**Hand-over after the visit to the prosthetics loan service**

The customer runs a pool of loan hands for people going back to manual work after losing a left hand. The same unit passes from user to user, gets knocked about in workshops and kitchens, and comes back dirty. They want a left myoelectric prosthetic hand with five moving digits, 100 a year.

The user has two muscle signals, so the fingers must settle round odd shapes without being steered one by one. Power, pinch and key grips are all needed; the other hand may set them.

- Grip: 150 N in all, 36 N at the thumb's pad, and 15 kg carried by a handle.
- Closing: from open to a full grip in 1 s.
- Supply: the socket's 12 V, 1,300 mAh battery, for a day of 500 grips. A grip must hold without current. With the battery flat, someone must still be able to open the hand with a simple tool.
- Wrist: it bends at least 60 degrees each way by the other hand, and either stays where it is put or gives and comes back.
- Mass: 450 g complete, with skin and wrist.
- Size: at most 240 mm from the coupling's end face to the middle fingertip, and 100 mm across the knuckles.
- Mating: the forearm socket takes the common prosthetic quick-disconnect with a 34 mm ball cage. Supply and signals come through its four-ring coaxial contact.
- Surroundings: dust, sweat and splashes, but no immersion.
- Between loans, a technician must be able to change the skin and the wearing parts at the bench.

We are a small precision-mechanics shop. We can't make hardened injection tools for this, and one fitter builds each hand with hand tools and a small press.

**Design reasoning**

**1. What the grip asks of the digits**

Shared by four fingers, 150 N is 37.5 N each. At the middle of the middle finger's 33 mm first phalanx that takes 37.5 × 16.5 = 0.62 N m at the knuckle. The thumb's 36 N acts 62 mm from its hinge, so it needs 2.2 N m. A 15 kg handle hangs with 147 N in the crook of the fingers.

**2. One motor, and cords that share the load**

A motor in each finger would put about 1 N m through gears in a finger root 17.6 mm wide. On a 5 mm radius that is 200 N on the teeth, and two muscle signals can't steer five drives anyway. I use one motor in the palm. Its cord runs round two sliders and ends in the thumb; each slider pulls a second cord whose ends close two fingers. When one finger touches, the others keep moving.

Rocking beams would also share the load. But if one finger is blocked, its neighbour still needs about 17 mm of cord. A beam as long as the 23.5 mm knuckle pitch would tilt 46 degrees and draw both cords 3.6 mm off their lines. The sliders run straight, on pairs of 3 mm rods, with 21 mm of travel.

**3. A drive that fits the palm**

From end bearing to motor back the drive is 77 mm long. Inside the shell the palm is about 73 mm wide at its middle, so the drive lies lengthwise, between the sliders.

- Motor: coreless, 26 × 42 mm, 32 mN m.
- Reducer: two planetary stages of 4.5, together 20.25. At about 80 % efficiency they give 0.52 N m continuous. One stage would leave under 30 N of continuous pull in the cord.
- Drum: three live turns on a 9.8 mm cord circle wind in 92 mm. The fingers take 68 and the thumb 13; the rest is for slack and stretch.
- Pull: the current limit of 3 A allows 0.85 N m, and 0.85 / 0.0049 = 173 N in the cord.
- Bearings: the drum sits between two, and wherever the cord leaves it, neither takes more than about 115 N.

A slider pulley carries twice the cord's pull, 346 N. Ball races of this size don't bear that, so the 8 mm pulleys run on PTFE-lined bushes.

**4. Holding on without current**

Holding a grip with the motor's continuous torque would keep about 1.8 A in its windings, which heats the motor and drains the battery. A roller lock behind the reducer holds the drum instead, so while the motor rests, a carried load doesn't reach the gears. Its wedge is 6 degrees and needs a friction of tan 3° = 0.052 before it is loaded; greased steel gives more, but under load the margin is still too thin. The last carrier has 4 degrees of free lead, in which its fingers push the rollers out before it turns the shaft.

With the battery flat, a 1.5 mm hex key passes between the middle and ring fingers into the motor's shaft. Full opening takes up to 61 turns.

**5. Fingers that curl and have to take knocks**

Each finger has a milled aluminium base, two sintered nylon phalanges and a rubber cap. Nylon gives the hollow, curved shapes without a mould. Steel pins carry the hinges, with a bronze bush at the knuckle. The closing cord passes about 7 mm in front of the long fingers' knuckles when they are open or in a fist, and up to 10 mm in between, which gives 1.2 to 1.7 N m before friction. Faces of the phalanges stop the open finger in a slight curve, so no cord length has to be exact. The price is a hand that never opens flat.

**6. A thumb for three grips**

The thumb swings to three places over 75 degrees. A pin 7.5 mm from the swing axis drops into one of three holes; the user lifts the thumb 2 mm, swings it and lets go. The cord bends on the swing axis, so its pull hardly turns the thumb.

**7. A wrist that locks or gives**

A 5 mm bolt, pushed through the cuff from either side, engages one of five notches at 0, 35 and 70 degrees. Pushed back, it leaves the wrist on a spring preloaded to 290 N mm, against 260 from the hand's weight. The bought coupling turns on its own ratchet.

**8. Frame, shell and skin**

The frame is milled 7075 aluminium. Its head, the knuckle bridge, is separate so that the drive drops in from above. Two dowels between frame and wrist rotor keep the drum shaft's bearings in line. The shell is 1.6 mm sintered nylon in two halves. The silicone skin is two mouldings, each with one core, bonded at the thumb's first fold.

**9. Wiring**

The control board lies on the back of the frame. A thermal pad leads the H-bridge's heat into the aluminium. The wrist cable crosses near the axis in two bows, 69 mm from bush to clip, so that bending doesn't pull on its plug. A magnet wheel geared 17:57 to the drum turns less than once over the whole stroke, so the hand knows its position at power-up.

**Making, at 100 a year**

- Frame, bridge, finger bases, sliders, thumb mount, bracket and root, wrist rotor and base: milled and anodised.
- Drum, pulleys, reducer housing, wrist hub, hinge pins and bronze bushes: turned. Springs: coiled.
- Pulley plates: laser-cut, each kept with the piece it was reamed with.
- Phalanges, thumb end, shell, board carrier: sintered nylon; the digits' pin holes are drilled afterwards.
- Gears: turned and hobbed; the ring gear is broached. Lock faces: hardened and ground.
- Skin and caps: pressed in simple split moulds.
- Bought: motor, coupling, bearings, rollers, dowel pins, pulley bushes, screws, connectors, alumina cord eyelet.

**Assembly**

1. Build the motor, reducer, lock and drum as one unit, with the main cord's eye already round the drum's hub.
2. Build the digits; screw the fingers to the bridge.
3. Fit drive, rods, springs, sliders and lower pulleys to the frame, then the bridge and the board.
4. Fit the thumb, then the wrist rotor with encoder and spring.
5. Thread the cords and bond the caps.
6. Fit the palm shell, then the wrist base with the coupling; press in the two axle pins, plug in the cable and fit the back shell.
7. Button on the skin and bond its thumb part to it.

**Service**

The skin unbuttons and peels off in one. Behind the palm half of the shell lie the cords and pulleys, behind the back half the board.

**Check against the brief**

- Left hand, five digits, two signals: met.
- Three grips: power and key met, by the thumb's places, and the key grip takes 68 + 13 = 81 of the drum's 92 mm of cord; pinch to be tested, since the fingers may curl too soon.
- 150 N grip: to be tested. With the load at the middle of the first phalanx, each knuckle has at least 1.8 times the moment it needs, before the cords' friction.
- 36 N at the thumb: missed. The cord gives 173 × 14.5 / 62 = 40 N before friction. Seven pulleys turn it through 890 degrees in all, and even with a friction of only 0.05 in their bushes they take 15 %, which leaves 40 × 0.85 = 34 N. The index alone pushes back with less than 30 N, so the middle finger must help. With a friction of 0.1 the pulleys take 28 %, and the cord must pass at least 18 mm from the thumb's hinge: 173 × 18 / 62 × 0.72 = 36 N. That takes up 3 mm of spare cord, and how the bracket, the root and the skin make room for it has to be worked out.
- 15 kg: missed until the lock and the cords' pins are safe with it, and then to be tested. Shared by four fingers and 30 mm from the knuckle, the handle needs 36.8 × 30 = 1.1 N m of a long finger, close to the 1.2 N m that the cord gives in a fist. That is only the motor's limit: once the fingers are shut, the load hangs on the lock and the cords, and if either fails, it can injure.
- Closing in 1 s: met, 1,080 / 1,300 = 0.83 s at the rated drum speed.
- 500 grips a day: to be tested. At 3 A throughout, the motor uses 500 × 2 × 3 A × 0.83 s = 0.69 Ah, and the electronics must live on the other 0.61 Ah. Their draw has to be worked out: 50 mA straight from the battery would use that in 12 hours.
- Hold without current: missed, since the lock's margin is too thin for a load that can injure. I estimate that the loaded lock needs a friction of up to 0.07, and greased steel gives only about 0.08 at its lowest. Release after a peak grip is to be tested too; if the grease lets friction rise above about 0.11, it depends on pulses from the motor. A slip would drop the load, so more rollers must share it: the wedge then opens less under load and needs less friction. Where a fourth pair can go has to be worked out, as the carrier's planet pins end where its release fingers would then stand. A flatter wedge would need less too, but the key might not free it.
- Opening with a flat battery: slow, and to be tested after a peak grip, since the key must free the lock without the motor's pulses.
- Wrist: met, 70 degrees each way, locked in five places. Sprung, it is to be tested with the glove that is asked for below, since 290 − 260 leaves only 30 N mm for its weight.
- 450 g: missed. I estimate about 515 g; the motor alone is 114 g and the coupling 43 g. Will the buyer take 515 g plus a glove? A smaller motor would cost grip.
- Length and width: met, 217 mm and 87 mm.
- Coupling and contact: met, with the bought unit.
- Knocks: not shown. The side load that the nylon forks and their hinge pins bear has to be worked out, then tried with a dropped hand.
- Dust, sweat and splashes: missed without an outer glove. The shell is open round the finger bases, and nothing seals the board or the gears behind it. The cuff's lip has no clamp either, so it may roll out at full bend. Room for one has still to be found: with the hand bent fully toward the palm, the shell's lower edge comes down level with the lip. That glove must be added, clamped over the lip, plugged where the release key goes in, and moulded to the open hand, so that it helps the fingers' springs, which have little room to grow. Its weight needs a stronger spring at the wrist, and its drag costs grip.
- Bench service: met for skin, the fingers' closing cords and board; to be tested for the main cord, whose spliced eye lies round the drum's hub in a gap of about 1 mm. The fingers' return cords need the bonded caps cut off and new ones bonded on, which the technician can do there too.
- 100 a year without hardened injection tools: met, with sintered nylon and simple split moulds.
- One fitter, hand tools and a small press: met, as every joint is screwed, pressed, snapped, glued or soldered.

Two more points stay open. The closing cords slide over fixed pins, 2.5 mm thick at the fingers' middle joints but only 1.5 mm elsewhere in the fingers, which shortens the cords' life. One that breaks drops its load, so thicker pins are needed in place of the thin ones; a life test must set their size, and when the cords are changed. The fingers' return springs are weak against the thumb's silicone sleeve, so in a free pinch the fingers may curl before the thumb arrives. A softer sleeve has to be worked out, together with the glove's help to those springs, before the pinch is tested.

**Not yet safe with 15 kg in its fingers**

The model that follows has none of the changes asked for above. The lock, the thicker pins, the thumb's lever, its softer sleeve and the glove with its wrist spring hold up the hand's release, and so does the buyer's answer on the mass.

design.py (build123d, millimetres) builds the pieces and their assembly, and ends with product, the parts list, where each made piece names the folder of its shop programs. Its other words: bodies: what moves as one, the first standing still; joins: how the copies of a body hold; joints: a tree, each at 0 in the pose drawn; stops: copies that meet at the end of a range; couples: gears, screws, belts and cables; followers: pushed along until they touch; springs: their two ends; cables: drawn only; order: each copy with the way it comes from, and how far; show: about six seconds of the product at work; stands: false if it is held, hung or bolted down; mounted: what a wall, door or bench holds; slings: cloth or cord fast to two bodies; part_of: the larger machine; yearly: how many are made in a year; spec: the ratings, loads, sizes and flows of such a product; turn: leaves its place by turning; drives: what moves each axis; tools: tool points with their payload; tolerances: datums, sizes and fits that matter, by piece. Part 1 of 4:

FILE: design.py
"""Myoelectric prosthetic hand, left: one motor closes five digits through a cord differential."""
import math
from collections import Counter, namedtuple
from functools import cache

from build123d import *

# The palm faces -y, the thumb lies toward -x, and the coupling's end face is z = 0.

CUT, KEEP = Mode.SUBTRACT, Mode.INTERSECT
PX, NX, PY, NY, PZ, NZ = (1, 0, 0), (-1, 0, 0), (0, 1, 0), (0, -1, 0), (0, 0, 1), (0, 0, -1)

# ---- Skin. Palm rows: z, x from, x to, y from, y to, fullness, arch, swell of the knuckles
PALM_ROWS = [(56, -28, 27.5, -27, 21.5, 2.1, 0, 0), (62, -29.5, 33, -25.5, 21.5, 2.2, 1, 0), (70, -30.5, 36.5, -23, 21, 2.5, 1.5, 0),
             (85, -32.5, 39.5, -21.5, 20, 2.6, 1, 0), (100, -34, 42, -21, 20, 2.6, 0.5, 0), (115, -36, 44.5, -20, 20, 2.6, 1, 0),
             (128, -38, 46.9, -17.5, 20, 2.6, 2, 0.5), (141, -39.1, 47.4, -15, 19.5, 2.7, 2, 1.2), (155, -38.4, 46, -12.5, 18.5, 2.7, 2, 1.5)]
KNUCKLE_PITCH, KNUCKLE_X = 23.5, -8
SHELL_WALL, SHELL_BOTTOM, RECESS = 1.6, 58.5, 0.6
COVER_WALL, COVER_PROUD = 1.5, 0.6
RIM_DEPTH = 24  # the scalloped rim runs from a line this far before the palm to one this far behind it
RIM_FRONT = [(-44, 147), (-35, 138), (-27, 134), (-15, 137), (-5, 137.5), (6, 137.5), (17, 135), (26, 129.8), (35, 121.9), (43, 122), (52, 124)]
RIM_BACK = [(-44, 148), (-34, 153), (-24, 156), (-11, 150), (1, 150), (15, 143.5), (26, 145.5), (37, 140), (44, 138.5), (52, 135)]
APRON_TOP = 64.5  # the silicone laps the shell all round up to here
APRON_FRONT = [(-46, 126), (-36, 133.5), (-26, 135.5), (-14, 131), (-5, 121), (0.5, 106), (4.5, 88), (8, 75), (13, 68), (24, APRON_TOP + 0.5)]
APRON_SIDE = [(-16, 139), (-8, 133.5), (-1.5, 125), (2, 112), (3, 88), (4.5, 74), (8, 67.5), (14, APRON_TOP + 0.3)]
BUTTON_ROW, BUTTON_ANGLES = 1, (40, 95, 140, 215, 280, 330)  # the palm row on which the silicone is buttoned to the shell, and where round it
BUTTON_NECK, BUTTON_HEAD = 3, 4.4
WINDOW_FRONT = [(-46, 116), (-36, 124), (-26, 129), (-13, 124), (-4, 110), (-1, 90), (-5, 73), (-13, 67), (-24, 67), (-34, 72), (-46, 80)]
SEAM_Y = -1.5  # the shell's halves meet here, and the thumb's window ends here
CATCHES = [(38.7, 105), (-33.8, 126.5)]  # x of a snap tongue's outer face, z of its lower edge
CATCH_H = 6.5
CATCH_T = 1.4
CATCH_BARB = 0.7  # its back is ramped, so that a hand's pull parts the halves once their screws are out
POST_D = 4.5
POST_PLAY = 0.3
PANEL_AT = (-1, 97)
PANEL_SIZE = (35, 37)
PANEL_TURN = 7
PANEL_DEPTH = 0.4
# Wrist bellows rows: z, middle x, middle y, half width, half depth. Groove, crest, groove and so on, from the cuff up
CUFF_BOTTOM, CUFF_LIP, CUFF_BORE = 19.5, 2.5, 40
WRIST_ROWS = [(CUFF_BOTTOM, -1.3, -2.2, 26.3, 26.3), (25, -1.3, -2.2, 26.4, 26.4), (31.5, -1.3, -2.2, 26.2, 26.2), (33, -1.3, -2.3, 25.9, 25.9), (34.5, -1.3, -2.4, 25, 25),
              (38, -1.2, -2.6, 27, 26.8), (41.5, -1, -3, 25.5, 25), (45, -0.8, -3.2, 27.6, 27), (48.5, -0.5, -3.2, 26.3, 25.2), (52.3, -0.4, -3.2, 28.4, 26.8)]
# Thumb bellows rings: middle x, y, z, turn about z, rise, half width, half height
THUMB_ROOT = [(-12, -4, 95.5, -36, 0, 18.5, 37.5), (-19, -14.5, 94.5, -30, 5, 18.3, 30.5)]
THUMB_FOLDS = [(-23.5, -22.5, 93.3, -25, 10, 16.5, 25.2), (-27.5, -32.7, 94.5, -20, 12, 14.5, 20.8), (-29.3, -42.5, 98, -15, 15, 13, 16.8), (-31, -51, 103, -11, 21, 11, 13.2)]
FOLD_RISE, FOLD_LAP = 1.3, 3.5
THUMB_END = [(-32, -56, 107.3, -10, 29, 10, 11.4), (-33, -60.5, 112.3, -10, 38, 9.3, 9.8), (-34, -65, 119.5, -10, 45, 9.3, 9.6), (-35, -69.8, 125.5, -10, 45, 9.3, 9.7),
             (-36, -75, 129.6, -10, 42, 8.7, 8.3), (-36.7, -79.5, 132, -10, 38, 7.4, 7), (-37.2, -82.4, 133.7, -10, 36, 5, 4.8), (-37.4, -83.6, 134.5, -10, 36, 2.2, 2.1)]

# ---- Fingers. A finger's frame stands on its knuckle axis: x along the axis, y toward the back, z along the finger.
# Build: scale of the side view, widths at the root, the middle joint and the cap, width of the base and of the tongue, length of the cap
Build = namedtuple("Build", "k root middle tip base tongue cap")
LONG, SMALL = Build(1, 17.6, 15.4, 13.6, 8, 6.4, 16.6), Build(0.78, 13.4, 12.2, 11, 7, 6.2, 14.2)
# Finger: knuckle, lean toward the little finger, turn about its length, the two lengths, and the two angles at which the open finger lies on its stops
Finger = namedtuple("Finger", "at lean turn proximal distal knuckle bend build")
FINGERS = {"index": Finger((-27.7, 2, 151.5), 6, 21, 30, 28, 2, 28, LONG), "middle": Finger((-5.7, 8.5, 151.5), 5, 13, 33, 32, 4, 37, LONG),
           "ring": Finger((17.7, 8.8, 148.5), 5, 4, 30, 28, 7, 32, LONG), "little": Finger((37.7, 2.8, 134), 2, -3, 26, 21.5, 5, 36, SMALL)}
FINGER_RANGE = 90
FINGER_FULLNESS = 2.35
FORK_BACK = {LONG: FINGER_FULLNESS, SMALL: 4}  # the little finger's forks are fuller behind, which leaves 1.6 of nylon round their hinge pins
BASE_DROP, FORK_PLAY, CORD_SLOT, CORD_BORE = 11.5, 0.3, 1.8, 2.2
BASE_SLOT, TENDON_SLOT = 2.2, 1.4
BASE_SLOT_FLOORS = (-4.4, -2.5, 3.4)  # y behind the tendon, z under the bush, y behind the return cord
BASE_STOP, BASE_BACK, BASE_BEVEL_Z = 3.3, 7.2, -5.5
BASE_SIDE = [(-10.6, -BASE_DROP), (-10.6, -4.2, 1.5), (-8.3, -0.6), (-4.7, 2.9), (-0.5, 5.5, 3), (BASE_STOP, 3.2, 1.3), (BASE_STOP, 7.4, 0.6), (BASE_BACK, 7.4, 2), (BASE_BACK, -BASE_DROP)]
KNUCKLE_R = 4.9
KNUCKLE_RAKE = 29
MIDDLE_R = 4.5
MIDDLE_RAKE = 28.5
KNUCKLE_STOP = [(BASE_STOP, 10.5), (BASE_STOP, 5.5)]  # the face of the base that the open knuckle lies on
PROXIMAL_FORK = [(-0.3, 8.5), (-3.6, 10.7), (-15, 10.7), (-15, -9), (9, -9), (9, 19)]
MIDDLE_STOP = [(0.5, 3.6), (0.9, 3.9), (3.5, 5.85)]  # the open middle joint's stop face, inside the distal fork: root of the tongue's horn, edge of the fork's lip, tip of the horn
HORN = [MIDDLE_STOP[0], MIDDLE_STOP[2], (4.2, 5.3)]  # its tip is blunt, to spare the glove
TONGUE_FRONT, TONGUE_BACK = [(-15, -2.8), (-9.8, -2.6), (-7.2, -0.3), (-3.6, 0.6), (-2.7, 2.5)], [(3.6, 2.6), (4.4, -1.5), (7, -1.5), (7, 9), (-15, 9)]
SHOULDER_SIDE = [(-15, -13.4), (0, -5.2), (1.2, -4.7), (8, -4.6), (8, 9), (-15, 9)]
FORK_FLOOR = [(-0.2, 8.3), (-2.3, 10.4)]
DISTAL_FORK = [(9, -9), (9, MIDDLE_STOP[2][1]), MIDDLE_STOP[2], MIDDLE_STOP[1], *FORK_FLOOR, (-15, 10.6), (-15, -9)]
LIP_SLOT = [(-2.3, 3), (3.4, 3), (1.3, 6.8), FORK_FLOOR[1]]  # the return cord's way through the lip
CAP_ROWS = [(0, 1, -8.9, 1.7), (0.16, 0.99, -9.3, 0.9), (0.32, 0.97, -9.7, -0.5), (0.55, 0.89, -10, -2), (0.76, 0.74, -9.8, -3.1), (0.9, 0.54, -9.1, -4), (0.975, 0.3, -8.2, -5.1), (1, 0.1, -7.1, -6.1)]
SPIGOT_ROWS = [(0, 0.7, -7.4, -1.7), (0.45, 0.54, -8, -3.2)]
PinLengths = namedtuple("PinLengths", "knuckle middle base proximal back distal")
PIN_LENGTHS = {LONG: PinLengths(16, 14, 8, 12, 10, 12), SMALL: PinLengths(12, 10, 6, 10, 8, 8)}
TONGUE_PIN_D, TONGUE_PIN_L = 2.5, 6  # the tendon turns a right angle here; this size keeps the nylon under 20 MPa
BASE_PAIR_L = 4
HINGE_PIN = 2.5
HINGE_KNURL = 1.8
GUIDE_PIN = 1.5
PIN_GRIP = 0.05
PIN_PLAY = 0.1
GLUE_PLAY = 0.1
PAIR_X = 1.5
HINGE_TIGHT = HINGE_PIN - PIN_GRIP  # pin holes are drilled to size after sintering
HINGE_FREE = HINGE_PIN + PIN_PLAY
GUIDE_HOLE = GUIDE_PIN + GLUE_PLAY
KNUCKLE_BUSH = (4.5, 7)  # it bears the hinge pin, and the return cord runs over it
BASE_SCREW_Y, BASE_THREAD = 1.1, {LONG: 5, SMALL: 3.8}  # one M2.5 screw between two dowels
BASE_DOWELS = {LONG: [(-1.4, -1.5), (1.4, 3.7)], SMALL: [(1.4, -1.5), (-1.4, 3.7)]}
DOWEL, DOWEL_DEPTH = 2, 3
# Guide pins across the finger: y, z; pairs from back to palm stand at this z, or PAIR_STEP along from the pin beside them
BASE_PINS, BASE_PAIR = [(-8.9, -7), (-5.4, -1.2)], -9.7
PROXIMAL_PIN = (-6.8, 12.8)
PIN_WINDOW = 4.4  # narrower than the fork, so that the pin is borne close to the cord
TONGUE_PIN = (-6.7, -5)
RETURN_PIN, KNUCKLE_RETURN_PIN = (2.3, -5.6), (2.3, 12)
PAIR_STEP = 2.2
TENDON_Y = -5.3
RETURN_Y, RETURN_ANCHOR = 0.7, -1.7
ANCHOR_X, ANCHOR_HOLE = 0.9, 1
HUB_R = 2.5  # larger than the knuckle's bush, so that the knuckle closes first and the finger keeps its curve for a pinch
SLOT_END = -6.2
SPRING_Y = {LONG: -2.6, SMALL: -1.3}  # the tendon passes between the spring and its anchor pin
SPRING_BORE = 3.7
SPRING_SEAT = 11.6
PLUNGER_L = 1
Coil = namedtuple("Coil", "wire outer coils free fitted")
RETURN_SPRINGS = {LONG: Coil(0.38, 3.4, 16, 21.5, 15), SMALL: Coil(0.3, 3.4, 11, 19.4, 11.1)}  # 2.7 to 5.6 N and 1.8 to 3.2 N; their stress swings by 480 MPa
DISTAL_GUIDE = (-6.7, 12.4)
DISTAL_ANCHOR = (-6.1, 19.3)
DISTAL_PAIR = 20
DISTAL_FLANK_HOLES, FLANK_HOLE_D = [(1.9, 7), (1, 15.5), (-1.1, 24)], 1.2  # blind and without pins, since the spring lies behind them
WINDOW_END = 21.8

# ---- Drive, on an axis along z. Heights are from the coupling's end face
DRIVE_X, DRIVE_Y = 8.5, 2.5
MOTOR_D = 26
MOTOR_FACE = 84
MOTOR_L = 42
MOTOR_PILOT = 13
MOTOR_PCD = 17
MOTOR_SHAFT = 3
MOTOR_FLAT = 1.2  # from the axis
MOTOR_SCREWS = (90, 210, 330)
MOTOR_CAP_L = 3.5
TAG_X, TAG_OFFSET, TAG_SIZE = 2.5, 10.4, (1.6, 0.4, 2.5)
CAPACITOR_D, CAPACITOR_L, CAPACITOR_WIRE = 2.4, 3.8, 0.5
RELEASE_KEY, RELEASE_HOLE = 1.5, 2.8
MODULE = 0.4
SUN_TEETH = 16
PLANET_TEETH = 20
RING_TEETH = 56
BACKLASH = 0.05
STAGE_RATIO, PLANET_R = 1 + RING_TEETH / SUN_TEETH, MODULE * (SUN_TEETH + PLANET_TEETH) / 2
THIRDS = (0, 120, 240)
HOUSING_D = 28.4
HOUSING_NOSE = 14
FLANGE_D = 26
HOUSING_SCREW_R, HOUSING_SCREWS = 12.4, (50, 130, 270)
RING_D = 25.5
RING_Z = (71.5, 80.3)
FLANGE_SCREW_Z = (RING_Z[1] + MOTOR_FACE) / 2
PLANET_W = 3.2
PLANET_PIN = 2
PLANET_Z = (76.9, 71.6)
RING_ADDENDUM = 0.8
CARRIER_D = 18.4
CARRIER_Z = ((75, 76.7), (69.5, 71.4))
SUN_STUB = 4
SUN_PILOT = 2
PILOT_BUSH = 4
BUSH_GRIP, BUSH_PLAY = 0.015, 0.03  # a small bronze bush is this much too large, and its bore this much over its journal
FIRST_SUN_L = 5
SUN_PLAY = 0.03
LOCK_D = 21
LOCK_BORE = 17
LOCK_SHRINK = 0.02  # the bore closes by this much as the ring is pressed in, and is ground so much larger
LOCK_Z = (66.2, 69.3)
ROLLER_D = 2.5
ROLLER_L = 2.8
ROLLER_ANGLE = 19
WEDGE_ANGLE = 6  # between cam flat and ring, where a roller touches both. Gears and lock are packed with lithium grease without solids
WEDGE_TOLERANCE = 0.005  # each way, on the cam flats and the ring's bore
ROLLER_R = (LOCK_BORE - ROLLER_D) / 2
CAM_R = 6.2
DRIVE_PIN_R = 4.2
LOCK_SPRING = Coil(0.2, 1.6, 4, 3, 2.2)
LOCK_SPRING_R = 7  # it lies over the ridge between two cam flats
RELEASE_R, RELEASE_BOTTOM, RELEASE_GAP = (6.6, 8.25), LOCK_Z[0] + 0.3, 30
SHAFT_D = 5
SHAFT_END = 3
SHAFT_STEP = 54.7
MAIN_BEARING = (5, 11, 3)
MAIN_BEARING_Z = 63
END_BEARING = (3, 7, 3)
END_BEARING_Z = 49
END_SHOULDER = 6.4  # drilled through; the reamer leaves the step that the outer ring stops on
DRUM_D = 8.8
DRUM_FLANGE = 12.4
DRUM_Z = (55.3, 60.3)  # one dead turn and three live ones lie in one layer
DRUM_PIN_Z = sum(DRUM_Z) / 2
CORD_D = 1
RETURN_CORD_D = 0.6
DRUM_RIM, DRUM_HUB, DRUM_HOLE = 0.7, 6.6, (2, 4.4)
PINION_TEETH = 17
WHEEL_TEETH = 57  # the angle sensor's one turn is 1207 degrees of the drum
WHEEL_Z = (52.2, 54.2)
WHEEL_HUB = 6
MAGNET = (4, 2)
MAGNET_FLOOR = 0.5
WHEEL_X = DRIVE_X - MODULE * (PINION_TEETH + WHEEL_TEETH) / 2
PRESS, BEARING_GRIP, RING_GRIP = 0.02, 0.01, 0.06  # a pin in a reamed hole, a bearing, and a ring in a turned bore are this much too large
LEAD_IN = 0.3
PITCH = {2: 0.4, 2.5: 0.45, 3: 0.5, 4: 0.7}
CLEARANCE = {2: 2.2, 2.2: 2.4, 2.5: 2.7, 2.9: 3.1, 3: 3.4}

# ---- Differential. The cords lie in two planes across the palm; pulley places are (x, z)
CORD_Y = -3
CROSS_Y = -6.2
PULLEY_D = 8
PULLEY_R = 3.5
PULLEY_W = 3
PULLEY_PIN = 2
PULLEY_BUSH, PULLEY_FLANK, KEEPER_GAP = 3.5, 35, 0.4
SLIDER_X = {"ring": 31.5, "index": -10.5}
SLIDER_Z = 110
SLIDER_L = 14
SLIDER_W = 6.2
SLIDER_PULLEYS = 10
ROD_D = 3
ROD_L = 50
ROD_PITCH = 10
ROD_SEAT = 3
ROD_ACCESS = 3.2  # the reamer's way up through the frame's foot
ROD_Y = (CORD_Y - ROD_PITCH / 2, CORD_Y + ROD_PITCH / 2)
SLIDER_DEPTH, SLIDER_WEB = ROD_PITCH + 4.7, SLIDER_PULLEYS - PULLEY_D - 0.5
CORNER_PULLEY, CROSS_PULLEY, THUMB_PULLEY = (24, 60.5), (-3.5, 60.5), (-20.5, 60.5)
RING_IDLERS, INDEX_IDLERS = [(20.5, 130.1), (25, 123.1)], [(-23.2, 130.3), (-17.6, 124.1)]  # the two of a pair keep the cord in each other's groove
RING_GUIDE = (21, -1.85, 135.5)  # a pin goes in here through two lugs, and brings the ring finger's cord into its idlers' plane
RING_GUIDE_L, RING_WAY = 8, (15.6, 19)
SHELF_Z, PLATE_T = (71.8, 76.3), 1.5
ROD_BOTTOM = SHELF_Z[1] - ROD_SEAT
SLIDER_SPRING = Coil(0.3, 5, 13, 38, SLIDER_Z - SLIDER_L / 2 - SHELF_Z[1])
EYELET_BORE = 1.3
EYELET_D = 2.5
EYELET_L = 4
EYELET_FLANGE = (3.6, 0.6)
SHELF_EYELET = (SLIDER_X["ring"] - 0.2, CORD_Y)
TENDON_EXIT = -7.8
# The drum winds in 92 mm: 68 close all four fingers on the palm, 13 lay the thumb on the index for a key grip, and 11 are left for slack, stretch and creep
SLIDER_STROKE, DRUM_TURN = 21, 1080
GRASP, PINCH = 150, 36  # N, of the whole hand and at the thumb's pad
# The key grip, which takes the most cord: the sliders' travel, and the angles of the digits
SLIDER_TRAVEL = {"ring": 16, "index": 18}
FIST, THUMB_FIST = {"index": (88, 66), "middle": (88, 76), "ring": (88, 72), "little": (88, 80)}, 46
PINCH_TURN, POWER_TURN = 600, 700

# ---- Frame and knuckle bridge, drawn in (x, z), and the control board
FRAME_BOTTOM = 54.5
FRAME_TOP = 119.5
BRIDGE_UNDERSIDE = 126.6
FRAME_FACE = -1
LAP_Y = 4.6
FRAME_BACK = 8
BULKHEAD = (62, 65)
BLOCK_Y = -10.5
SEAT_Y = -1.4
LOWER_PLATE_Y = -7.9
UPPER_PLATE_Y = -4.7
MOTOR_BAY, DRUM_BAY, SHELF_T = (-6.3, 23.3), (-1.7, 18.7), 4
FRAME_WINDOWS = [(-25.4, -16, 76.5, 85.2), (-25.6, -16, 90.6, 95.4), (-25.6, -16, 100.6, 113.8), (-12.8, -8.2, 79, 112.5)]
FRAME_POCKET = (-17.5, -8.3, 58, 74)
TOE_Y, TOE_TOP = -15, 61.5
LOWER_PLATE_SCREWS, UPPER_PLATE_SCREWS = [(-12, 65), (25.1, 68.5)], [(-13, 132), (13, 131.6)]
LOWER_PLATE = [(-23.6, 56.3, 2), (-16.4, 56.3, 1), (-16.4, 61.8, 0.3), (-7.6, 61.8, 0.3), (-7.6, 55, 1), (22, 55, 2), (26.8, 58.5, 2), (27.8, 71.3, 2.5), (22.6, 71.3, 2), (20.5, 59.5, 2), (1.5, 59.5, 2),
               (-1.5, 63.5, 2), (-9, 68, 2), (-15.5, 68, 2), (-23.6, 63.5, 2)]
UPPER_PLATE = [(-26.3, 133.8, 2.5), (-26.3, 128, 2.5), (-19, 120.8, 2), (-14.3, 121.5, 2), (-14, 128, 1.5), (18.5, 128, 1.5), (22.8, 120.2, 1.5), (28, 120.2, 2.5), (27.5, 127, 3), (22.5, 135, 2.5), (-20, 135, 3)]
BRIDGE_SCREWS = [(-24, 123), (-10.8, 127), (27.4, 127.3)]
ROTOR_SCREWS = [(-20.4, 5.1), (20.8, 5.1), (-12, -12)]  # a triangle: 15 kg on the fingers pulls each with 900 N at most
ROTOR_DOWELS = [(-20.8, 0.9), (20.8, 0.9)]  # they keep the drum shaft's two bearings in line
SHELL_SCREWS, SHELL_PILOT = [(-5, -16), (15.2, -14)], 1.7
SHELL_TAB, SHELL_TAB_T = (8.5, 14.4, 51.3), 1.8  # the back half's screw goes in from behind, so that half can go on after the wrist
SHELF_BACK = 15.5
# What the shell's posts bear on: the upper plate, a rod block, the frame and the reducer; two finger shelves
SHELL_POSTS = [(-2, UPPER_PLATE_Y - PLATE_T, 131.5), (SLIDER_X["ring"], BLOCK_Y, 121.7), (24.6, FRAME_FACE, 100), (DRIVE_X, DRIVE_Y - HOUSING_D / 2, 75),
               (-6.5, SHELF_BACK, 137), (16.5, SHELF_BACK, 134)]
BOARD_AT = (-15, 107)
BOARD_SIZE = (20, 42)
BOARD_T = 1
BOARD_Y = 9.3
WRIST_CABLE_D = 2.4
CABLE_CLIP = (-29.5, -26.5)
BOARD_HOLES = [(-6.8, 9.5), (6.8, -9)]  # holes: across and along the board
THERMAL_PAD, THERMAL_PAD_T = (-3, 8, 7, 13), 1.7  # across and along the board, under the H-bridge; the board squeezes it by a quarter
SOCKETS = {"Supply socket": (3.6, -17.1, 9.8, 6.1, 2), "Sensor socket": (-6.2, -17.9, 5, 4.3, 2.9), "Motor socket": (2.9, 17.1, 6.8, 6.1, 2)}  # place on the board, width, depth, height

# ---- Thumb. Its frame stands on the swing axis, with -y along the thumb's plane. Mount, bracket and root
SWING_AT, SWING_DRAWN, SWING_PLACES = (-24, -15.5), -10, (-45, 0, 30)
THUMB_HINGE, THUMB_RISE, THUMB_RANGE = (-17, 86), 42, (-12, 54)
LUG_Z = (77, 111)
LUG_T = (4, 3.6)
MOUNT_X = (-28, -18.5)
MOUNT_SCREWS = [(-20.75, 72.5), (-20.75, 117)]
MOUNT_DOWEL = (-20.8, 88)
BRACKET_W = 8
BRACKET_TAIL = 3.4  # behind the two pivots
BRACKET_WAIST = (2.5, 89)  # y, and the z from which it clears the mount's pulley
PIVOT_PIN = 3
THUMB_BUSH = 4.5
THUMB_CORD_Z = 102
BRACKET_NOTCH = (0.5, THUMB_CORD_Z - 3.5, THUMB_CORD_Z + 3.5)  # floor, from z, to z
BRACKET_WINDOW = (-6.5, 92.5, 7)  # y, z, diameter
FAIRLEAD_D, FAIRLEAD_L, FAIRLEAD_R = 5, 4, 2.5
# A pin under the bracket stands in one of three holes, and holds 3 N m with 400 N. The thumb is drawn toward the fingers to lift it out, swung, and let go
LATCH_R, LATCH_PIN, LATCH_PIN_L, LATCH_DEPTH, LATCH_LIFT = 7.5, 2.5, 8, 1.8, 2
LATCH_SPRING = Coil(0.5, 4.4, 4, 8.2, 6)  # 5 to 10 N
SWING_PIN_SEAT, SWING_PIN_HEAD = 5, (4.6, 1)
THUMB_SPRING = Coil(0.5, 3.4, 15, 17.9, 15)
MOUNT_PULLEY = (SWING_AT[0], CORD_Y - PULLEY_R, THUMB_CORD_Z - PULLEY_R)
ROOT_W = 12
ROOT_L = 28
THUMB_ANCHOR = (4.3, 15)
THUMB_SCREW_Y = 2.5
THUMB_SPRING_Y = -3.2
THUMB_DOWEL = (3.9, -1)
THUMB_STOP_R = 6.7
ROOT_SLOT_END = 19.5
THUMB_PAD = (-1.5, 10, 62)

# ---- Wrist and coupling. What the bellows hide
WRIST_Z, WRIST_RANGE, WRIST_NOTCHES = 39, 70, (-70, -35, 0, 35, 70)
ROTOR_R = 14
WEB_X, CHEEK_X, CHEEK_R = (-2.5, 1.5), (13.1, 15.6), 8.2  # the rotor's notched web, and the cheek beyond the spring
WEB_HOLES, WEB_HOLE_D = [(-10, 43.2), (10, 43.2)], 6.5
ROTOR_UNDERSIDE = 48
GEAR_FLOOR = 52
SENSOR_POCKET = 50
ROTOR_PLATE = [(-23.2, 7.8, 2.8), (-23.2, -1.2, 2), (-19, -2.5, 2), (-15.6, -7, 2), (-15.6, -15, 2.6), (-8, -15, 1.6), (-7.7, -18.7, 2), (-2.3, -18.7, 2.6), (-2.3, -11, 1.6), (9.5, -8, 1.6), (13.7, -17.8, 2.6), (18.8, -15.3, 2.6),
               (15.8, -8.2, 2), (15.8, -1, 1.6), (23.4, -1, 2), (23.4, 7.7, 2.6), (15.6, 8.4), (11.4, 8.8, 1.6), (11.4, SHELL_TAB[1], 1), (2, SHELL_TAB[1], 6), (-1.5, 15.8, 8), (-13, 15.8, 8), (-18.5, 8.2, 2)]
AXLE_D = 6
AXLE_L = 10
EAR_X, EAR_T = (-12, 16.2), 3  # the ears' inner faces
EAR_R = 5.8
BUSH_D = 8
BUSH_FLANGE = 0.5
BUSH_BORE = AXLE_D + 0.06  # pressing it in takes half of this play
HUB_D = (9, 11)  # in the web, and in the spring and the cheek; the fully wound coil stays a tenth wider
BASE_R = 22.5
BASE_NECK_R = 20.3
BASE_TOP = 23
RIDGE_Y = 4.3
RIDGE_TOP = 29.8
BOLT_Z = WRIST_Z - ROTOR_R
BOLT_FLOOR = BOLT_Z - 0.3  # the rotor's rim passes over this, in the base and in the bolt
STOP_RISE, STOP_ANGLE = 6, WRIST_RANGE + 1  # the web's two corners lie this far above the axis, and land on the base's pads just past the last notches
WRIST_STOP = (round((WRIST_Z - BOLT_FLOOR + STOP_RISE * math.cos(math.radians(STOP_ANGLE))) / math.sin(math.radians(STOP_ANGLE)), 2), WRIST_Z + STOP_RISE)
STOP_PAD_Y = (10, 13.5)  # the pads are level with the floor
BOLT_D, BOLT_PLAY = 5, 0.05
BOLT_TRAVEL = 4.4
BOLT_ENDS = (-20.5, 23.7)
BOLT_GAP = (WEB_X[1] + 0.2, CHEEK_X[1] + 0.3 + BOLT_TRAVEL)
BOLT_PIN_X, BOLT_FLAT = -8.5, 1.5  # a cross pin over a flat keeps the bolt upright and ends its travel
DETENT_X, DETENT_BALL, DETENT_SEAT = -14.8, 3, 2.4
DETENT_BOSS = (12.8, 28.3)  # y of its end, z of its top
DETENT_SPRING = Coil(0.4, 3, 6, 7.4, 4.5)  # 6 N
TORSION_WIRE, TORSION_CORNER = 1.5, 0.2  # square patented spring wire, stress-relieved after coiling
TORSION_R = 7.1
TORSION_PITCH = 1.6
TORSION_TURNS = 6
TORSION_X = 2.5
TORSION_LEG = 10.6
TORSION_PRELOAD = 54  # degrees: 290 N mm each way against the hand's 260, and 670 N mm at the end of the range
DRIVER_Y, POST_Y, LEG_POST_D = 4, 10, 3  # each leg lies on a pin of the rotor and on a post of the base
COUPLING_TOP = 20.5
COUPLING_NECK = 32.6
COUPLING_SCREWS = [(6.5, 12.3), (-6.5, 12.3), (-8.6, -10.9), (8.6, -10.9)]
CAGE_D = 34  # prosthetic quick-disconnect wrist
CAGE_H = 8.5
BALLS = 20
BALL_D = 2.5
BALL_R = 15.85
BALL_Z = 6.4
WRIST_WIRE = (-6.8, 6.6)
WIRE_BUSH = (2.6, 4)
CABLE_BUSH_SEAT = (COUPLING_TOP - 0.1, BASE_TOP)
SENSOR_BOARD = (-13.5, -2.8, -9.5, 13.5)
SENSOR_PLUG = (-6.4, 2.5)
SENSOR_HOLES = [(-8.5, -6.5), (-8.5, 10.5)]


# ======== Modelling helpers
def outline(plane, points):
    """A polygon on a plane; a third number rounds that corner."""
    with BuildSketch() as sketch:
        Polygon(*[p[:2] for p in points], align=None)
        for p in points:
            if len(p) > 2:
                fillet(sketch.vertices().sort_by_distance((p[0], p[1], 0))[0], p[2])
    return plane * sketch.sketch


def prism(axis, points, start, end, mode=Mode.ADD):
    """An outline extruded along an axis. Its points are (y, z), (x, z) or (x, y)."""
    plane, way = {"x": (Plane.YZ.offset(start), PX), "y": (Plane.XZ.offset(-start), PY), "z": (Plane.XY.offset(start), PZ)}[axis]
    return extrude(outline(plane, points), end - start, dir=way, mode=mode)


def rectangle(u0, u1, v0, v1, r=0):
    return [(u, v, r) if r else (u, v) for u, v in ((u0, v0), (u1, v0), (u1, v1), (u0, v1))]


def sized(points, k, dz=0):
    """A side view scaled about its hinge and moved along the finger."""
    return [(p[0] * k, p[1] * k + dz, *(r * k for r in p[2:])) for p in points]


def turned(profile, at=(0, 0, 0), along=PZ, mode=Mode.ADD):
    """A profile of (radius, height) revolved about an axis."""
    frame = Plane(origin=at, z_dir=along)
    return revolve(frame.location * outline(Plane.XZ, profile), Axis(at, along), mode=mode)


Drilling = namedtuple("Drilling", "at along d depth tap thread ream sink", defaults=(0, 0, False, 0))
DRILL_POINT = 0.3  # height of a 118 degree point, in diameters


def drill(holes):
    """Holes: finished diameter and full depth, tap size and thread length, countersink diameter."""
    for h in holes:
        mouth = (h.tap or h.d) / 2
        wall = [(h.sink / 2, -0.5), (h.sink / 2, 0), (mouth, h.sink / 2 - mouth)] if h.sink else [(mouth, -0.01)]
        if h.tap and h.thread < h.depth:
            wall += [(mouth, h.thread), (h.d / 2, h.thread)]
        end = mouth if h.thread >= h.depth else h.d / 2
        turned([(0, wall[0][1]), *wall, (end, h.depth), (0, h.depth + DRILL_POINT * h.d)], h.at, h.along, CUT)


def oval(x0, x1, y0, y1, fullness=2, arch=0, swell=0, count=36, back=None):
    """A closed curve in XY between an ellipse (fullness 2) and a rectangle. Its ends droop by arch; its back swells over the knuckles, and may have a fullness of its own."""
    points = []
    for i in range(count):
        c, s = math.cos(math.tau * i / count), math.sin(math.tau * i / count)
        power = back if back and s > 0 else fullness
        r = (abs(c) ** power + abs(s) ** power) ** (-1 / power)
        x, y = (x0 + x1 + (x1 - x0) * r * c) / 2, (y0 + y1 + (y1 - y0) * r * s) / 2
        points.append((x, y - arch * (r * c) ** 2 + swell * max(r * s, 0) * math.cos(math.pi * (x - KNUCKLE_X) / KNUCKLE_PITCH) ** 2, 0))
    return Wire([Edge.make_spline(points, periodic=True, parameters=list(range(count + 1)))])


def skin(*runs):
    """One solid through runs of sections. It is smooth along a run and creased where the next begins."""
    lofts = [Solid.make_loft(run) for run in runs]
    if len(lofts) == 1:
        return lofts[0]
    sides = [face for body in lofts for face in body.faces() if face.geom_type != GeomType.PLANE]
    return Solid(Shell([Face(runs[0][0]), *sides, Face(runs[-1][-1])])).fix()


def swept_curve(plane, curve, corners, reach):
    """A spline closed by straight sides, extruded both ways."""
    with BuildSketch() as sketch:
        with BuildLine():
            Spline(*curve)
            Polyline(curve[-1], *corners, curve[0])
        make_face()
    return Solid.extrude((plane.offset(-reach) * sketch.sketch).face(), plane.z_dir * 2 * reach)


# ======== Skin
def palm_sections(inset):
    rows, sections = PALM_ROWS, []
    for i, (z, *sides, fullness, arch, swell) in enumerate(rows):
        a, b = rows[max(i - 1, 0)], rows[min(i + 1, len(rows) - 1)]
        slant = [math.hypot(1, (b[j] - a[j]) / (b[0] - a[0])) for j in range(1, 5)]
        sections.append(Pos(0, 0, z) * oval(*(v + way * inset * s for v, way, s in zip(sides, (1, -1, 1, -1), slant)), fullness, arch, swell))
    return sections


@cache
def palm_body(inset):
    return skin(palm_sections(inset))


def apron_zone(grow=0):
    """Where the silicone lies on the shell."""
    front = [(x + grow * (x > -20), z + grow) for x, z in APRON_FRONT]
    side = [(y + grow, z + grow) for y, z in APRON_SIDE]
    top = APRON_TOP + grow
    return (swept_curve(Plane.XZ, front, [(60, top), (60, 0), (-46, 0)], 50) & swept_curve(Plane.YZ, side, [(40, top - 0.5), (40, 5), (-45, 5), (-45, side[0][1])], 70))


def ring(row, inset=0):
    x, y, z, turn, rise, a, b = row
    return Pos(x, y, z) * Rot(0, 0, turn) * Rot(90 - rise, 0, 0) * oval(inset - a, a - inset, inset - b, b - inset, count=16)


def thumb_end_rings(inset):
    """The thumb's last stretch; an inset one ends that much sooner."""
    rows = [THUMB_FOLDS[-1], *THUMB_END]
    if not inset:
        return [ring(r) for r in rows]
    back = [0] * (len(rows) - 4) + [0.15, 0.45, 0.75, 0.97]
    return [Pos(-Plane(ring(r).location).z_dir * inset * f) * ring(r, inset * math.sqrt(1 - f * f)) for r, f in zip(rows, back)]


def thumb_mound(inset):
    return skin([ring(r, inset * 1.1) for r in THUMB_ROOT] + [ring(THUMB_FOLDS[0], inset)])


def thumb_body(inset):
    runs = []
    for a, b in zip(THUMB_FOLDS, THUMB_FOLDS[1:]):
        crest = [(u + v) / 2 for u, v in zip(a, b)]
        runs.append([ring(a, inset), ring(crest, inset - FOLD_RISE), ring(b, inset)])
    return skin(*runs, thumb_end_rings(inset))


def hand_body(inset, bottom):
    """Cuff, wrist bellows and palm in one."""
    rows = [(bottom, *WRIST_ROWS[0][1:]), *WRIST_ROWS[1:]]
    palm = palm_sections(inset - COVER_PROUD)
    wrist = [Pos(0, 0, z) * oval(x - a + inset, x + a - inset, y - b + inset, y + b - inset) for z, x, y, a, b in rows] + palm[:1]
    return skin(wrist[:3], wrist[2:5], wrist[4:7], wrist[6:9], wrist[8:], palm)


def button_places():
    """Points on the floor of the shell's recess, each with its way inward."""
    row, floor = palm_sections(RECESS)[BUTTON_ROW], palm_body(RECESS).faces().sort_by(SortBy.AREA)[-1]
    points = [row.edge().position_at(a / 360) for a in BUTTON_ANGLES]
    return [(p, -floor.normal_at(p)) for p in points]


@cache
def cover_outside():
    with BuildPart() as body:
        add(hand_body(0, CUFF_BOTTOM))
        add(apron_zone(), mode=KEEP)
        add(thumb_mound(0))
    return body.part


@cache
def cover_inside():
    with BuildPart() as body:
        add(hand_body(COVER_PROUD + RECESS, CUFF_BOTTOM + CUFF_LIP))
        add(thumb_mound(COVER_WALL))
        turned(rectangle(0, CUFF_BORE / 2, CUFF_BOTTOM, CUFF_BOTTOM + CUFF_LIP))
        neck, head, wall = BUTTON_NECK / 2, BUTTON_HEAD / 2, SHELL_WALL - RECESS + 0.2
        for at, inward in button_places():
            turned([(0, -0.4), (neck, -0.4), (neck, wall), (head, wall), (head, wall + 0.4), (neck - 0.5, wall + 1.4), (0, wall + 1.4)], at, inward, CUT)
    return body.part


def make_wrist_cover():
    """Clear silicone: cuff, wrist bellows, apron and the mound of the thumb. It stretches by two fifths where the wrist bends, and pulls with about 17 N;
    its cuff is caught under the wrist base, and six buttons on its apron are pressed through the shell."""
    with BuildPart() as cover:
        add(cover_outside())
        add(cover_inside(), mode=CUT)
    return cover.part


def fold_slab(start, end):
    """What lies between two planes parallel to the thumb's first fold."""
    return ring(THUMB_FOLDS[0]).location * Pos(-50, -50, start) * Solid.make_box(100, 100, end - start)


@cache
def bellows_outside():
    with BuildPart() as body:
        add(thumb_body(0))
        add(thumb_mound(COVER_WALL) & fold_slab(-FOLD_LAP, 1))
    return body.part


@cache
def bellows_inside():
    with BuildPart() as body:
        add(thumb_body(COVER_WALL) - fold_slab(-1, COVER_WALL))
        extrude(Face(ring(THUMB_FOLDS[0], 2 * COVER_WALL)), COVER_WALL + 0.5, dir=Plane(ring(THUMB_FOLDS[0]).location).z_dir)
        add(thumb_mound(2 * COVER_WALL))
    return body.part


# The cover's thumb is a moulding of its own, with a flared lip that is bonded all round at the first fold, so that each has one core
def make_thumb_bellows():
    with BuildPart() as bellows:
        add(bellows_outside())
        add(bellows_inside(), mode=CUT)
    return bellows.part


def shell_holes():
    return [Drilling((x, y, FRAME_BOTTOM), PZ, SHELL_PILOT, 7.5) for x, y in SHELL_SCREWS]


def shell_inside(side):
    """The bosses or the tab that are screwed to the wrist rotor, posts that pass the grasp on to the frame, and the back half's snap tongues or the palm half's ledges for them"""
    edge, feet = SEAM_Y - 1.6, SHELL_SCREWS if side < 0 else [(SHELL_TAB[0], SHELL_TAB[1] + 0.5)]
    tongue = [(-CATCH_T, 16), (0, 16), (0, edge), (CATCH_BARB, edge - 0.5), (CATCH_BARB, edge - 1), (-0.3, edge - 2.8), (-CATCH_T, edge - 2.8)]
    ledge = [(0.1, edge), (6, edge), (6, SEAM_Y - 0.1), (0.7, SEAM_Y - 0.1), (0.1, SEAM_Y - 0.8)]
    with BuildPart() as inside:
        for x, y in feet:
            prism("z", rectangle(x - 1.5, x + 1.5, *sorted((y, 2 * y))), SHELL_BOTTOM + 0.3, BULKHEAD[0] - 0.8)
        for x, y, z in SHELL_POSTS:
            if y * side > 0:
                turned(rectangle(0, POST_D / 2, POST_PLAY, 20), (x, y, z), (0, side, 0))
        for x, z in CATCHES:
            prism("z", [(x + math.copysign(1, x) * u, y) for u, y in (tongue if side > 0 else ledge)], z, z + CATCH_H)
        add(palm_body(SHELL_WALL - 0.5), mode=KEEP)
        if side < 0:
            for x, y in feet:
                turned(rectangle(0, 2.6, FRAME_BOTTOM, BULKHEAD[0] - 0.4), (x, y, 0))
        else:
            x, y, z = SHELL_TAB
            prism("y", [(x - 3, z - 3, 2.9), (x + 3, z - 3, 2.9), (x + 3, BULKHEAD[0] - 0.4), (x - 3, BULKHEAD[0] - 0.4)], y, y + SHELL_TAB_T)
            drill([Drilling(SHELL_TAB, PY, CLEARANCE[2.2], SHELL_TAB_T)])
    return inside.part

@cache
def shell_wall():
    rim = [Wire([Edge.make_spline([(x, y, z) for x, z in line], parameters=[x for x, z in line]),
                 *Wire.make_polygon([(line[-1][0], y, line[-1][1]), (line[-1][0], y, 170), (line[0][0], y, 170), (line[0][0], y, line[0][1])], close=False).edges()])
           for y, line in ((-RIM_DEPTH, RIM_FRONT), (RIM_DEPTH, RIM_BACK))]
    panel = Pos(PANEL_AT[0], 25, PANEL_AT[1]) * Rot(0, PANEL_TURN, 0) * Solid.extrude(outline(Plane.XZ, rectangle(-PANEL_SIZE[0] / 2, PANEL_SIZE[0] / 2, -PANEL_SIZE[1] / 2, PANEL_SIZE[1] / 2, 2)).face(), (0, -15, 0))
    with BuildPart() as shell:
        add(palm_body(0))
        prism("z", rectangle(-60, 60, -40, 40), 50, SHELL_BOTTOM, CUT)
        add(Solid.make_loft(rim, ruled=True), mode=CUT)
        add(apron_zone(0.2) - palm_body(RECESS), mode=CUT)
        add(panel - palm_body(PANEL_DEPTH), mode=CUT)
        add(palm_body(SHELL_WALL), mode=CUT)
        for at, inward in button_places():
            turned(rectangle(0, BUTTON_NECK / 2 + 0.05, -1, SHELL_WALL), at, inward, CUT)
    return shell.part


def make_palm_shell():
    with BuildPart() as shell:
        add(shell_wall())
        prism("y", rectangle(-60, 60, 50, 170), SEAM_Y, 30, CUT)
        add(swept_curve(Plane.XZ.offset(15), WINDOW_FRONT, [], 20), mode=CUT)
        add(shell_inside(-1))
        drill(shell_holes())
    return shell.part


def make_back_shell():
    """It goes on last: with this half off, the control board and its plugs can be reached."""
    with BuildPart() as shell:
        add(shell_wall())
        prism("y", rectangle(-60, 60, 50, 170), -35, SEAM_Y, CUT)
        add(shell_inside(1))
    return shell.part


# ======== Fingers
def finger_section(z, width, y0, y1, k, fullness=FINGER_FULLNESS, back=None):
    return Pos(0, 0, z) * oval(-width / 2, width / 2, y0 * k, y1 * k, fullness, count=16, back=back)


def phalanx_body(rows, build):
    """Four sections; the fork lies between the first two."""
    backs = (FORK_BACK[build], (FORK_BACK[build] + FINGER_FULLNESS) / 2, None, None)
    return skin([finger_section(*row, build.k, back=back) for row, back in zip(rows, backs)])


def raked_end(radius, rake, top):
    """Side view of a fork: round about its hinge, and raked away toward the palm."""
    corner = -radius / math.tan(math.radians(rake / 2))
    return [(radius, corner, radius), (radius, top), (-15, top), (-15, corner + (radius + 15) / math.tan(math.radians(rake)))]


def across(y, z, d, width):
    return Drilling((-width / 2, y, z), PX, d, width)


def tipped(points, angle):
    """Points of a side view, turned toward the palm about their hinge."""
    c, s = math.cos(math.radians(angle)), math.sin(math.radians(angle))
    return [(y * c - z * s, y * s + z * c) for y, z in points]


def base_holes(build):
    k, foot = build.k, -BASE_DROP * build.k
    return [reamed((-build.base / 2, 0, 0), PX, KNUCKLE_BUSH[0], build.base), *[across(y * k, z * k, GUIDE_HOLE, build.base) for y, z in BASE_PINS],
            *[Drilling((x, BASE_SIDE[0][0] * k, BASE_PAIR * k), PY, GUIDE_HOLE, BASE_PAIR_L) for x in (-PAIR_X, PAIR_X)],
            *[Drilling((x, BASE_BACK * k, RETURN_ANCHOR * k), NY, ANCHOR_HOLE, BASE_BACK * k - BASE_SLOT_FLOORS[2] + 0.7) for x in (-ANCHOR_X, ANCHOR_X)],  # the return cord is tied through these
            tapped((0, BASE_SCREW_Y, foot), PZ, 2.5, BASE_THREAD[build]), *[reamed((x, y, foot), PZ, DOWEL - PRESS, DOWEL_DEPTH) for x, y in BASE_DOWELS[build]]]


def cord_slot(points, k, z, width):
    """A slot that a cord runs in; it leaves a hub round the hinge pin."""
    with BuildSketch() as slot:
        add(outline(Plane.XY, sized(points, k, z)))
        with Locations((0, z)):
            Circle(HUB_R, mode=CUT)
    extrude(Plane.YZ * slot.sketch, width / 2, both=True, mode=CUT)


@cache
def make_finger_base(build=LONG):
    k, half, (front, floor, back) = build.k, BASE_SLOT / 2, BASE_SLOT_FLOORS
    with BuildPart() as base:
        prism("x", sized(BASE_SIDE, k), -build.base / 2, build.base / 2)
        for side in (-1, 1):
            prism("z", [(side * (build.base / 2 + 1), 3.5 * k), (side * (build.base / 2 - 1.2), 8 * k), (side * 6, 8 * k)], BASE_BEVEL_Z * k, 10, CUT)
        prism("z", rectangle(-half, half, -13, front * k), -13, 10, CUT)
        prism("z", rectangle(-half, half, -13, back, half - 0.05), floor, 10, CUT)
        drill(base_holes(build))
    return base.part


def knuckle_bush_profile():
    return bush(HINGE_PIN + BUSH_PLAY, KNUCKLE_BUSH[0] + BUSH_GRIP, -KNUCKLE_BUSH[1] / 2, KNUCKLE_BUSH[1] / 2, LEAD_IN)


@cache
def make_knuckle_bush():
    return revolved(knuckle_bush_profile())


def proximal_pairs(finger):
    k = finger.build.k
    return [(x, z) for z in (PROXIMAL_PIN[1] * k + PAIR_STEP, finger.proximal + RETURN_PIN[1] * k - PAIR_STEP) for x in (-PAIR_X, PAIR_X)]


def proximal_holes(finger):
    build, length = finger.build, finger.proximal
    k = build.k
    return [across(0, 0, HINGE_TIGHT, build.root), across(0, length, HINGE_FREE, build.tongue),
            *[across(y, z, GUIDE_HOLE, build.root - 0.8) for y, z in sized((PROXIMAL_PIN, KNUCKLE_RETURN_PIN), k)], across(TONGUE_PIN[0] * k, length + TONGUE_PIN[1] * k, TONGUE_PIN_D + GLUE_PLAY, build.tongue),
            across(RETURN_PIN[0] * k, length + RETURN_PIN[1] * k, GUIDE_HOLE, build.middle - 2),
            *[Drilling((x, 4.6 * k, z), NY, GUIDE_HOLE, 15.8 * k) for x, z in proximal_pairs(finger)]]


@cache
def make_proximal(finger=FINGERS["index"]):
    """The floor of its fork and the horn on its tongue are the stops that hold the open finger in its curve."""
    build, length = finger.build, finger.proximal
    k, slot = build.k, build.base / 2 + FORK_PLAY
    rows = [(-6, build.root - 0.2, -11.2, 4.8), (10, build.root - 0.6, -11.1, 4.6), (length - 8, build.middle, -10.3, 4.3), (length + 6.5, build.middle - 0.9, -9.85, 4.1)]
    with BuildPart() as phalanx:
        add(phalanx_body(rows, build))
        prism("x", sized([*tipped(KNUCKLE_STOP, -finger.knuckle), *PROXIMAL_FORK], k), -slot, slot, CUT)
        prism("x", raked_end(KNUCKLE_R * k, KNUCKLE_RAKE, length + 7), -12, 12, KEEP)
        for side in (-1, 1):
            prism("x", sized(SHOULDER_SIDE, k, length), *sorted((side * build.tongue / 2, side * 12)), CUT)
        prism("x", sized([*TONGUE_FRONT, *tipped(HORN, finger.bend), *TONGUE_BACK], k, length), -12, 12, CUT)
        cord_slot([(-15, SLOT_END), (-3.4, SLOT_END), (-3.4, -1), (-2, -1), (-2, 9), (-15, 9)], k, length, TENDON_SLOT)
        cord_slot([(-2.2, -0.5), (0, -0.5), (0, SLOT_END), (9, SLOT_END), (9, 9), (-2.2, 9)], k, length, CORD_SLOT)
        prism("x", sized(rectangle(-15, TENDON_Y, 9, PROXIMAL_PIN[1] + 0.3), k), -PIN_WINDOW / 2, PIN_WINDOW / 2, CUT)  # the guide pin shows here
        for y in (TENDON_Y, RETURN_Y):
            turned(rectangle(0, CORD_BORE / 2, 4, length - 3.5), (0, y * k, 0), mode=CUT)
        drill(proximal_holes(finger))
    return phalanx.part


def spring_room(build):
    """From the return spring's seat to its plunger."""
    return SPRING_SEAT * build.k, SPRING_SEAT * build.k + RETURN_SPRINGS[build].fitted


def distal_holes(finger):
    build = finger.build
    k = build.k
    return [across(0, 0, HINGE_TIGHT, build.middle), *[across(y * k, z * k, GUIDE_HOLE, build.middle - 1.5) for y, z in (DISTAL_GUIDE, DISTAL_ANCHOR)],
            *[Drilling((x, 3.6 * k, DISTAL_PAIR * k), NY, GUIDE_HOLE, 5.2 * k) for x in (-PAIR_X, PAIR_X)]]


def spigot(build, z=0):
    return skin([finger_section(z + f * build.cap, w * build.tip, y0, y1, build.k) for f, w, y0, y1 in SPIGOT_ROWS])


@cache
def make_distal(finger=FINGERS["index"]):
    build, length = finger.build, finger.distal
    k, slot, seat = build.k, build.tongue / 2 + FORK_PLAY, spring_room(build)[0]
    rows = [(-6, build.middle + 0.2, -9.6, 4.4), (7, build.middle - 0.2, -9.3, 4), (17, build.middle - 0.9, -9, 3.1), (length, build.tip, *CAP_ROWS[0][2:])]
    with BuildPart() as phalanx:
        add(phalanx_body(rows, build))
        add(spigot(build, length))
        prism("x", sized(DISTAL_FORK, k), -slot, slot, CUT)
        prism("x", sized(LIP_SLOT, k), -CORD_SLOT / 2, CORD_SLOT / 2, CUT)
        prism("x", raked_end(MIDDLE_R * k, MIDDLE_RAKE, length + 12), -12, 12, KEEP)
        prism("x", sized([(3.1, 3), (3.75, 12), (6, 12), (6, 3)], k), -8, 8, CUT)  # flat behind the joint
        prism("x", sized(rectangle(-15, -5.9, 9, 15), k), -slot + 0.4, slot - 0.4, CUT)  # window for the tendon's knot
        prism("x", sized(rectangle(-15, -4, 9, WINDOW_END), k), -CORD_SLOT / 2, CORD_SLOT / 2, CUT)
        turned([(0, 4), (0.7, 4), (0.7, seat), (SPRING_BORE / 2, seat), (SPRING_BORE / 2, length + 12), (0, length + 12)], (0, SPRING_Y[build], 0), mode=CUT)
        for y, z in sized(DISTAL_FLANK_HOLES, k):
            for side in (-1, 1):
                turned(rectangle(0, FLANK_HOLE_D / 2, slot + 0.5, build.middle), (0, y, z), (side, 0, 0), CUT)
        drill(distal_holes(finger))
    return phalanx.part


def cap_body(build):
    return skin([finger_section(f * build.cap, w * build.tip, y0, y1, build.k, FINGER_FULLNESS - 0.3 * f) for f, w, y0, y1 in CAP_ROWS])


def cap_core(build):
    """The spigot's socket, and room for the return cord's knot"""
    with BuildPart() as core:
        add(spigot(build))
        turned([(0, 0), (1.2, 0), (0.8, 1.8), (0, 1.8)], (0, SPRING_Y[build], 0))
    return core.part


@cache
def make_fingertip(build=LONG):
    with BuildPart() as cap:
        add(cap_body(build))
        add(cap_core(build), mode=CUT)
    return cap.part


def base_place(finger):
    return Pos(finger.at) * Rot(0, finger.lean, 0) * Rot(0, 0, finger.turn)


def proximal_place(finger):
    return base_place(finger) * Rot(finger.knuckle, 0, 0)


def distal_place(finger):
    return proximal_place(finger) * Pos(0, 0, finger.proximal) * Rot(finger.bend, 0, 0)


# ======== Gears, screws, pins and springs
def polar(r, angle):
    return r * math.cos(math.radians(angle)), r * math.sin(math.radians(angle))


def flank_points(teeth, inner, outer, play):
    """Radius and half the tooth's angle at three places up a 20 degree involute."""
    pitch, involute = MODULE * teeth / 2, lambda a: math.tan(a) - a
    base = pitch * math.cos(math.radians(20))
    half = (math.pi * MODULE / 2 - play) / (2 * pitch) + involute(math.radians(20))
    start = max(inner, base)
    return [(r, math.degrees(half - involute(math.acos(base / r)))) for r in (start, (start + outer) / 2, outer)]


def gear_outline(teeth, dedendum=1.25, addendum=1, play=BACKLASH):
    """A spur gear with a tooth on +x."""
    root, tip, step = MODULE * (teeth / 2 - dedendum), MODULE * (teeth / 2 + addendum), 360 / teeth
    flank = flank_points(teeth, root, tip, play)
    with BuildSketch() as gear:
        with BuildLine():
            for i in range(teeth):
                up, down = [polar(r, i * step - a) for r, a in flank], [polar(r, i * step + a) for r, a in flank[::-1]]
                ThreePointArc(*up)
                Line(up[-1], down[0])
                ThreePointArc(*down)
                floor = [polar(root, i * step + flank[0][1]), polar(root, (i + 1) * step - flank[0][1])]
                if root < flank[0][0]:
                    floor = [down[-1], *floor, polar(flank[0][0], (i + 1) * step - flank[0][1])]
                Polyline(*floor)
        make_face()
    return gear.sketch


def teeth(count, z0, z1):
    extrude(Plane.XY.offset(z0) * gear_outline(count), z1 - z0)


def bush(bore, outside, z0, z1, edge=0.2, mouth=0.2):
    """A ring's section with its outer edges and the mouths of its bore broken."""
    a, b = bore / 2, outside / 2
    return [(a + mouth, z0), (b - edge, z0), (b, z0 + edge), (b, z1 - edge), (b - edge, z1), (a + mouth, z1), *([(a, z1 - mouth), (a, z0 + mouth)] if mouth else [])]


def revolved(profile):
    with BuildPart() as part:
        turned(profile)
    return part.part


def tapped(at, along, size, thread, through=False):
    depth = thread if through else thread + 3 * PITCH[size]
    return Drilling(at, along, round(size - PITCH[size], 2), depth, size, thread)


def countersunk(at, along, size, depth):
    return Drilling(at, along, CLEARANCE[size], depth, sink=2.24 * size + 0.1)


def reamed(at, along, d, depth, lead_in=LEAD_IN):
    """Its mouth, where the pin or bush goes in, is chamfered."""
    return Drilling(at, along, d, depth, ream=True, sink=lead_in and round(d + 2 * lead_in, 1))


def hex_socket(size, top, depth):
    with BuildSketch() as key:
        RegularPolygon(size / 2, 6, major_radius=False)
    extrude(Plane.XY.offset(top) * key.sketch, -depth, mode=CUT)


def shank(d, length):
    return [(0, -length), (0.38 * d, -length), (d / 2, 0.12 * d - length)]


@cache
def make_cap_screw(d, length):
    """ISO 4762."""
    head, key = {2: (3.8, 1.5), 2.5: (4.5, 2)}[d]
    with BuildPart() as screw:
        turned([*shank(d, length), (d / 2, 0), (head / 2, 0), (head / 2, 0.9 * d), (head / 2 - 0.08 * d, d), (0, d)])
        hex_socket(key, d, 0.55 * d)
    return screw.part


@cache
def make_flat_screw(d, length):
    """ISO 10642."""
    with BuildPart() as screw:
        turned([*shank(d, length), (d / 2, -0.62 * d), (1.12 * d, 0), (0, 0)])
        hex_socket(0.6 * d + 0.05, 0, 0.44 * d)
    return screw.part


@cache
def make_tapping_screw(d, length):
    head, height = 1.9 * d, 0.83 * d
    with BuildPart() as screw:
        turned([(0, -length), (0.2, -length), (d / 2, 0.8 * d - length), (d / 2, 0), (head / 2, 0), (head / 2, 0.58 * height), (head / 3, height), (0, height)])
        for w, t in ((0.5 * d, 0.11 * d), (0.11 * d, 0.5 * d)):
            prism("z", rectangle(-w, w, -t, t), height / 2, height, CUT)
    return screw.part


def pin_profile(d, length):
    return [(0, 0), (0.4 * d, 0), (d / 2, d / 10), (d / 2, length - d / 10), (0.4 * d, length), (0, length)]


@cache
def make_pin(d, length):
    """ISO 8734, or a bearing roller."""
    return revolved(pin_profile(d, length))


@cache
def make_hinge_pin(length):
    """Its upper end is knurled and bites into one cheek of the fork"""
    return revolved(pin_profile(HINGE_PIN, length))


@cache
def make_ball(d):
    with BuildPart() as ball:
        Sphere(d / 2)
    return ball.part


@cache
def make_spring(coil):
    return revolved(rectangle(coil.outer / 2 - coil.wire, coil.outer / 2, 0, coil.fitted))


def make_bearing_ring(size, outer):
    bore, outside, width = size
    step = (outside - bore) / 6
    return revolved(bush(outside - 4 * step + 0.2, outside, 0, width, 0.15, 0) if outer else bush(bore, bore + 2 * step, 0, width, 0.1, 0.15))


def pulley_profile(grooved=True):
    """A V with the cord's radius at its root."""
    rim, flank = bush(PULLEY_BUSH, PULLEY_D, 0.1 - PULLEY_W / 2, PULLEY_W / 2 - 0.1, 0.1), math.radians(PULLEY_FLANK)
    apex = PULLEY_R - CORD_D / 2 / math.sin(flank)
    mouth = (PULLEY_D / 2 - apex) * math.tan(flank)
    return [*rim[:3], *[(PULLEY_D / 2, -mouth), (apex, 0, CORD_D / 2), (PULLEY_D / 2, mouth)] * grooved, *rim[3:]]


@cache
def make_pulley():
    return revolved(pulley_profile())


@cache
def make_pulley_bush():
    """Wrapped and lined with PTFE. It bears 1500 N, where a pulley carries 340 and a ball race of this size 100 to 180."""
    return revolved(bush(PULLEY_PIN + BUSH_PLAY, PULLEY_BUSH + PRESS, -PULLEY_W / 2, PULLEY_W / 2, LEAD_IN, 0.1))


def make_set_screw():
    """ISO 4026 M4 x 4."""
    with BuildPart() as screw:
        turned([(0, -4), (1.25, -4), (2, -3.25), (2, -0.4), (1.6, 0), (0, 0)])
        hex_socket(2, 0, 1.5)
    return screw.part
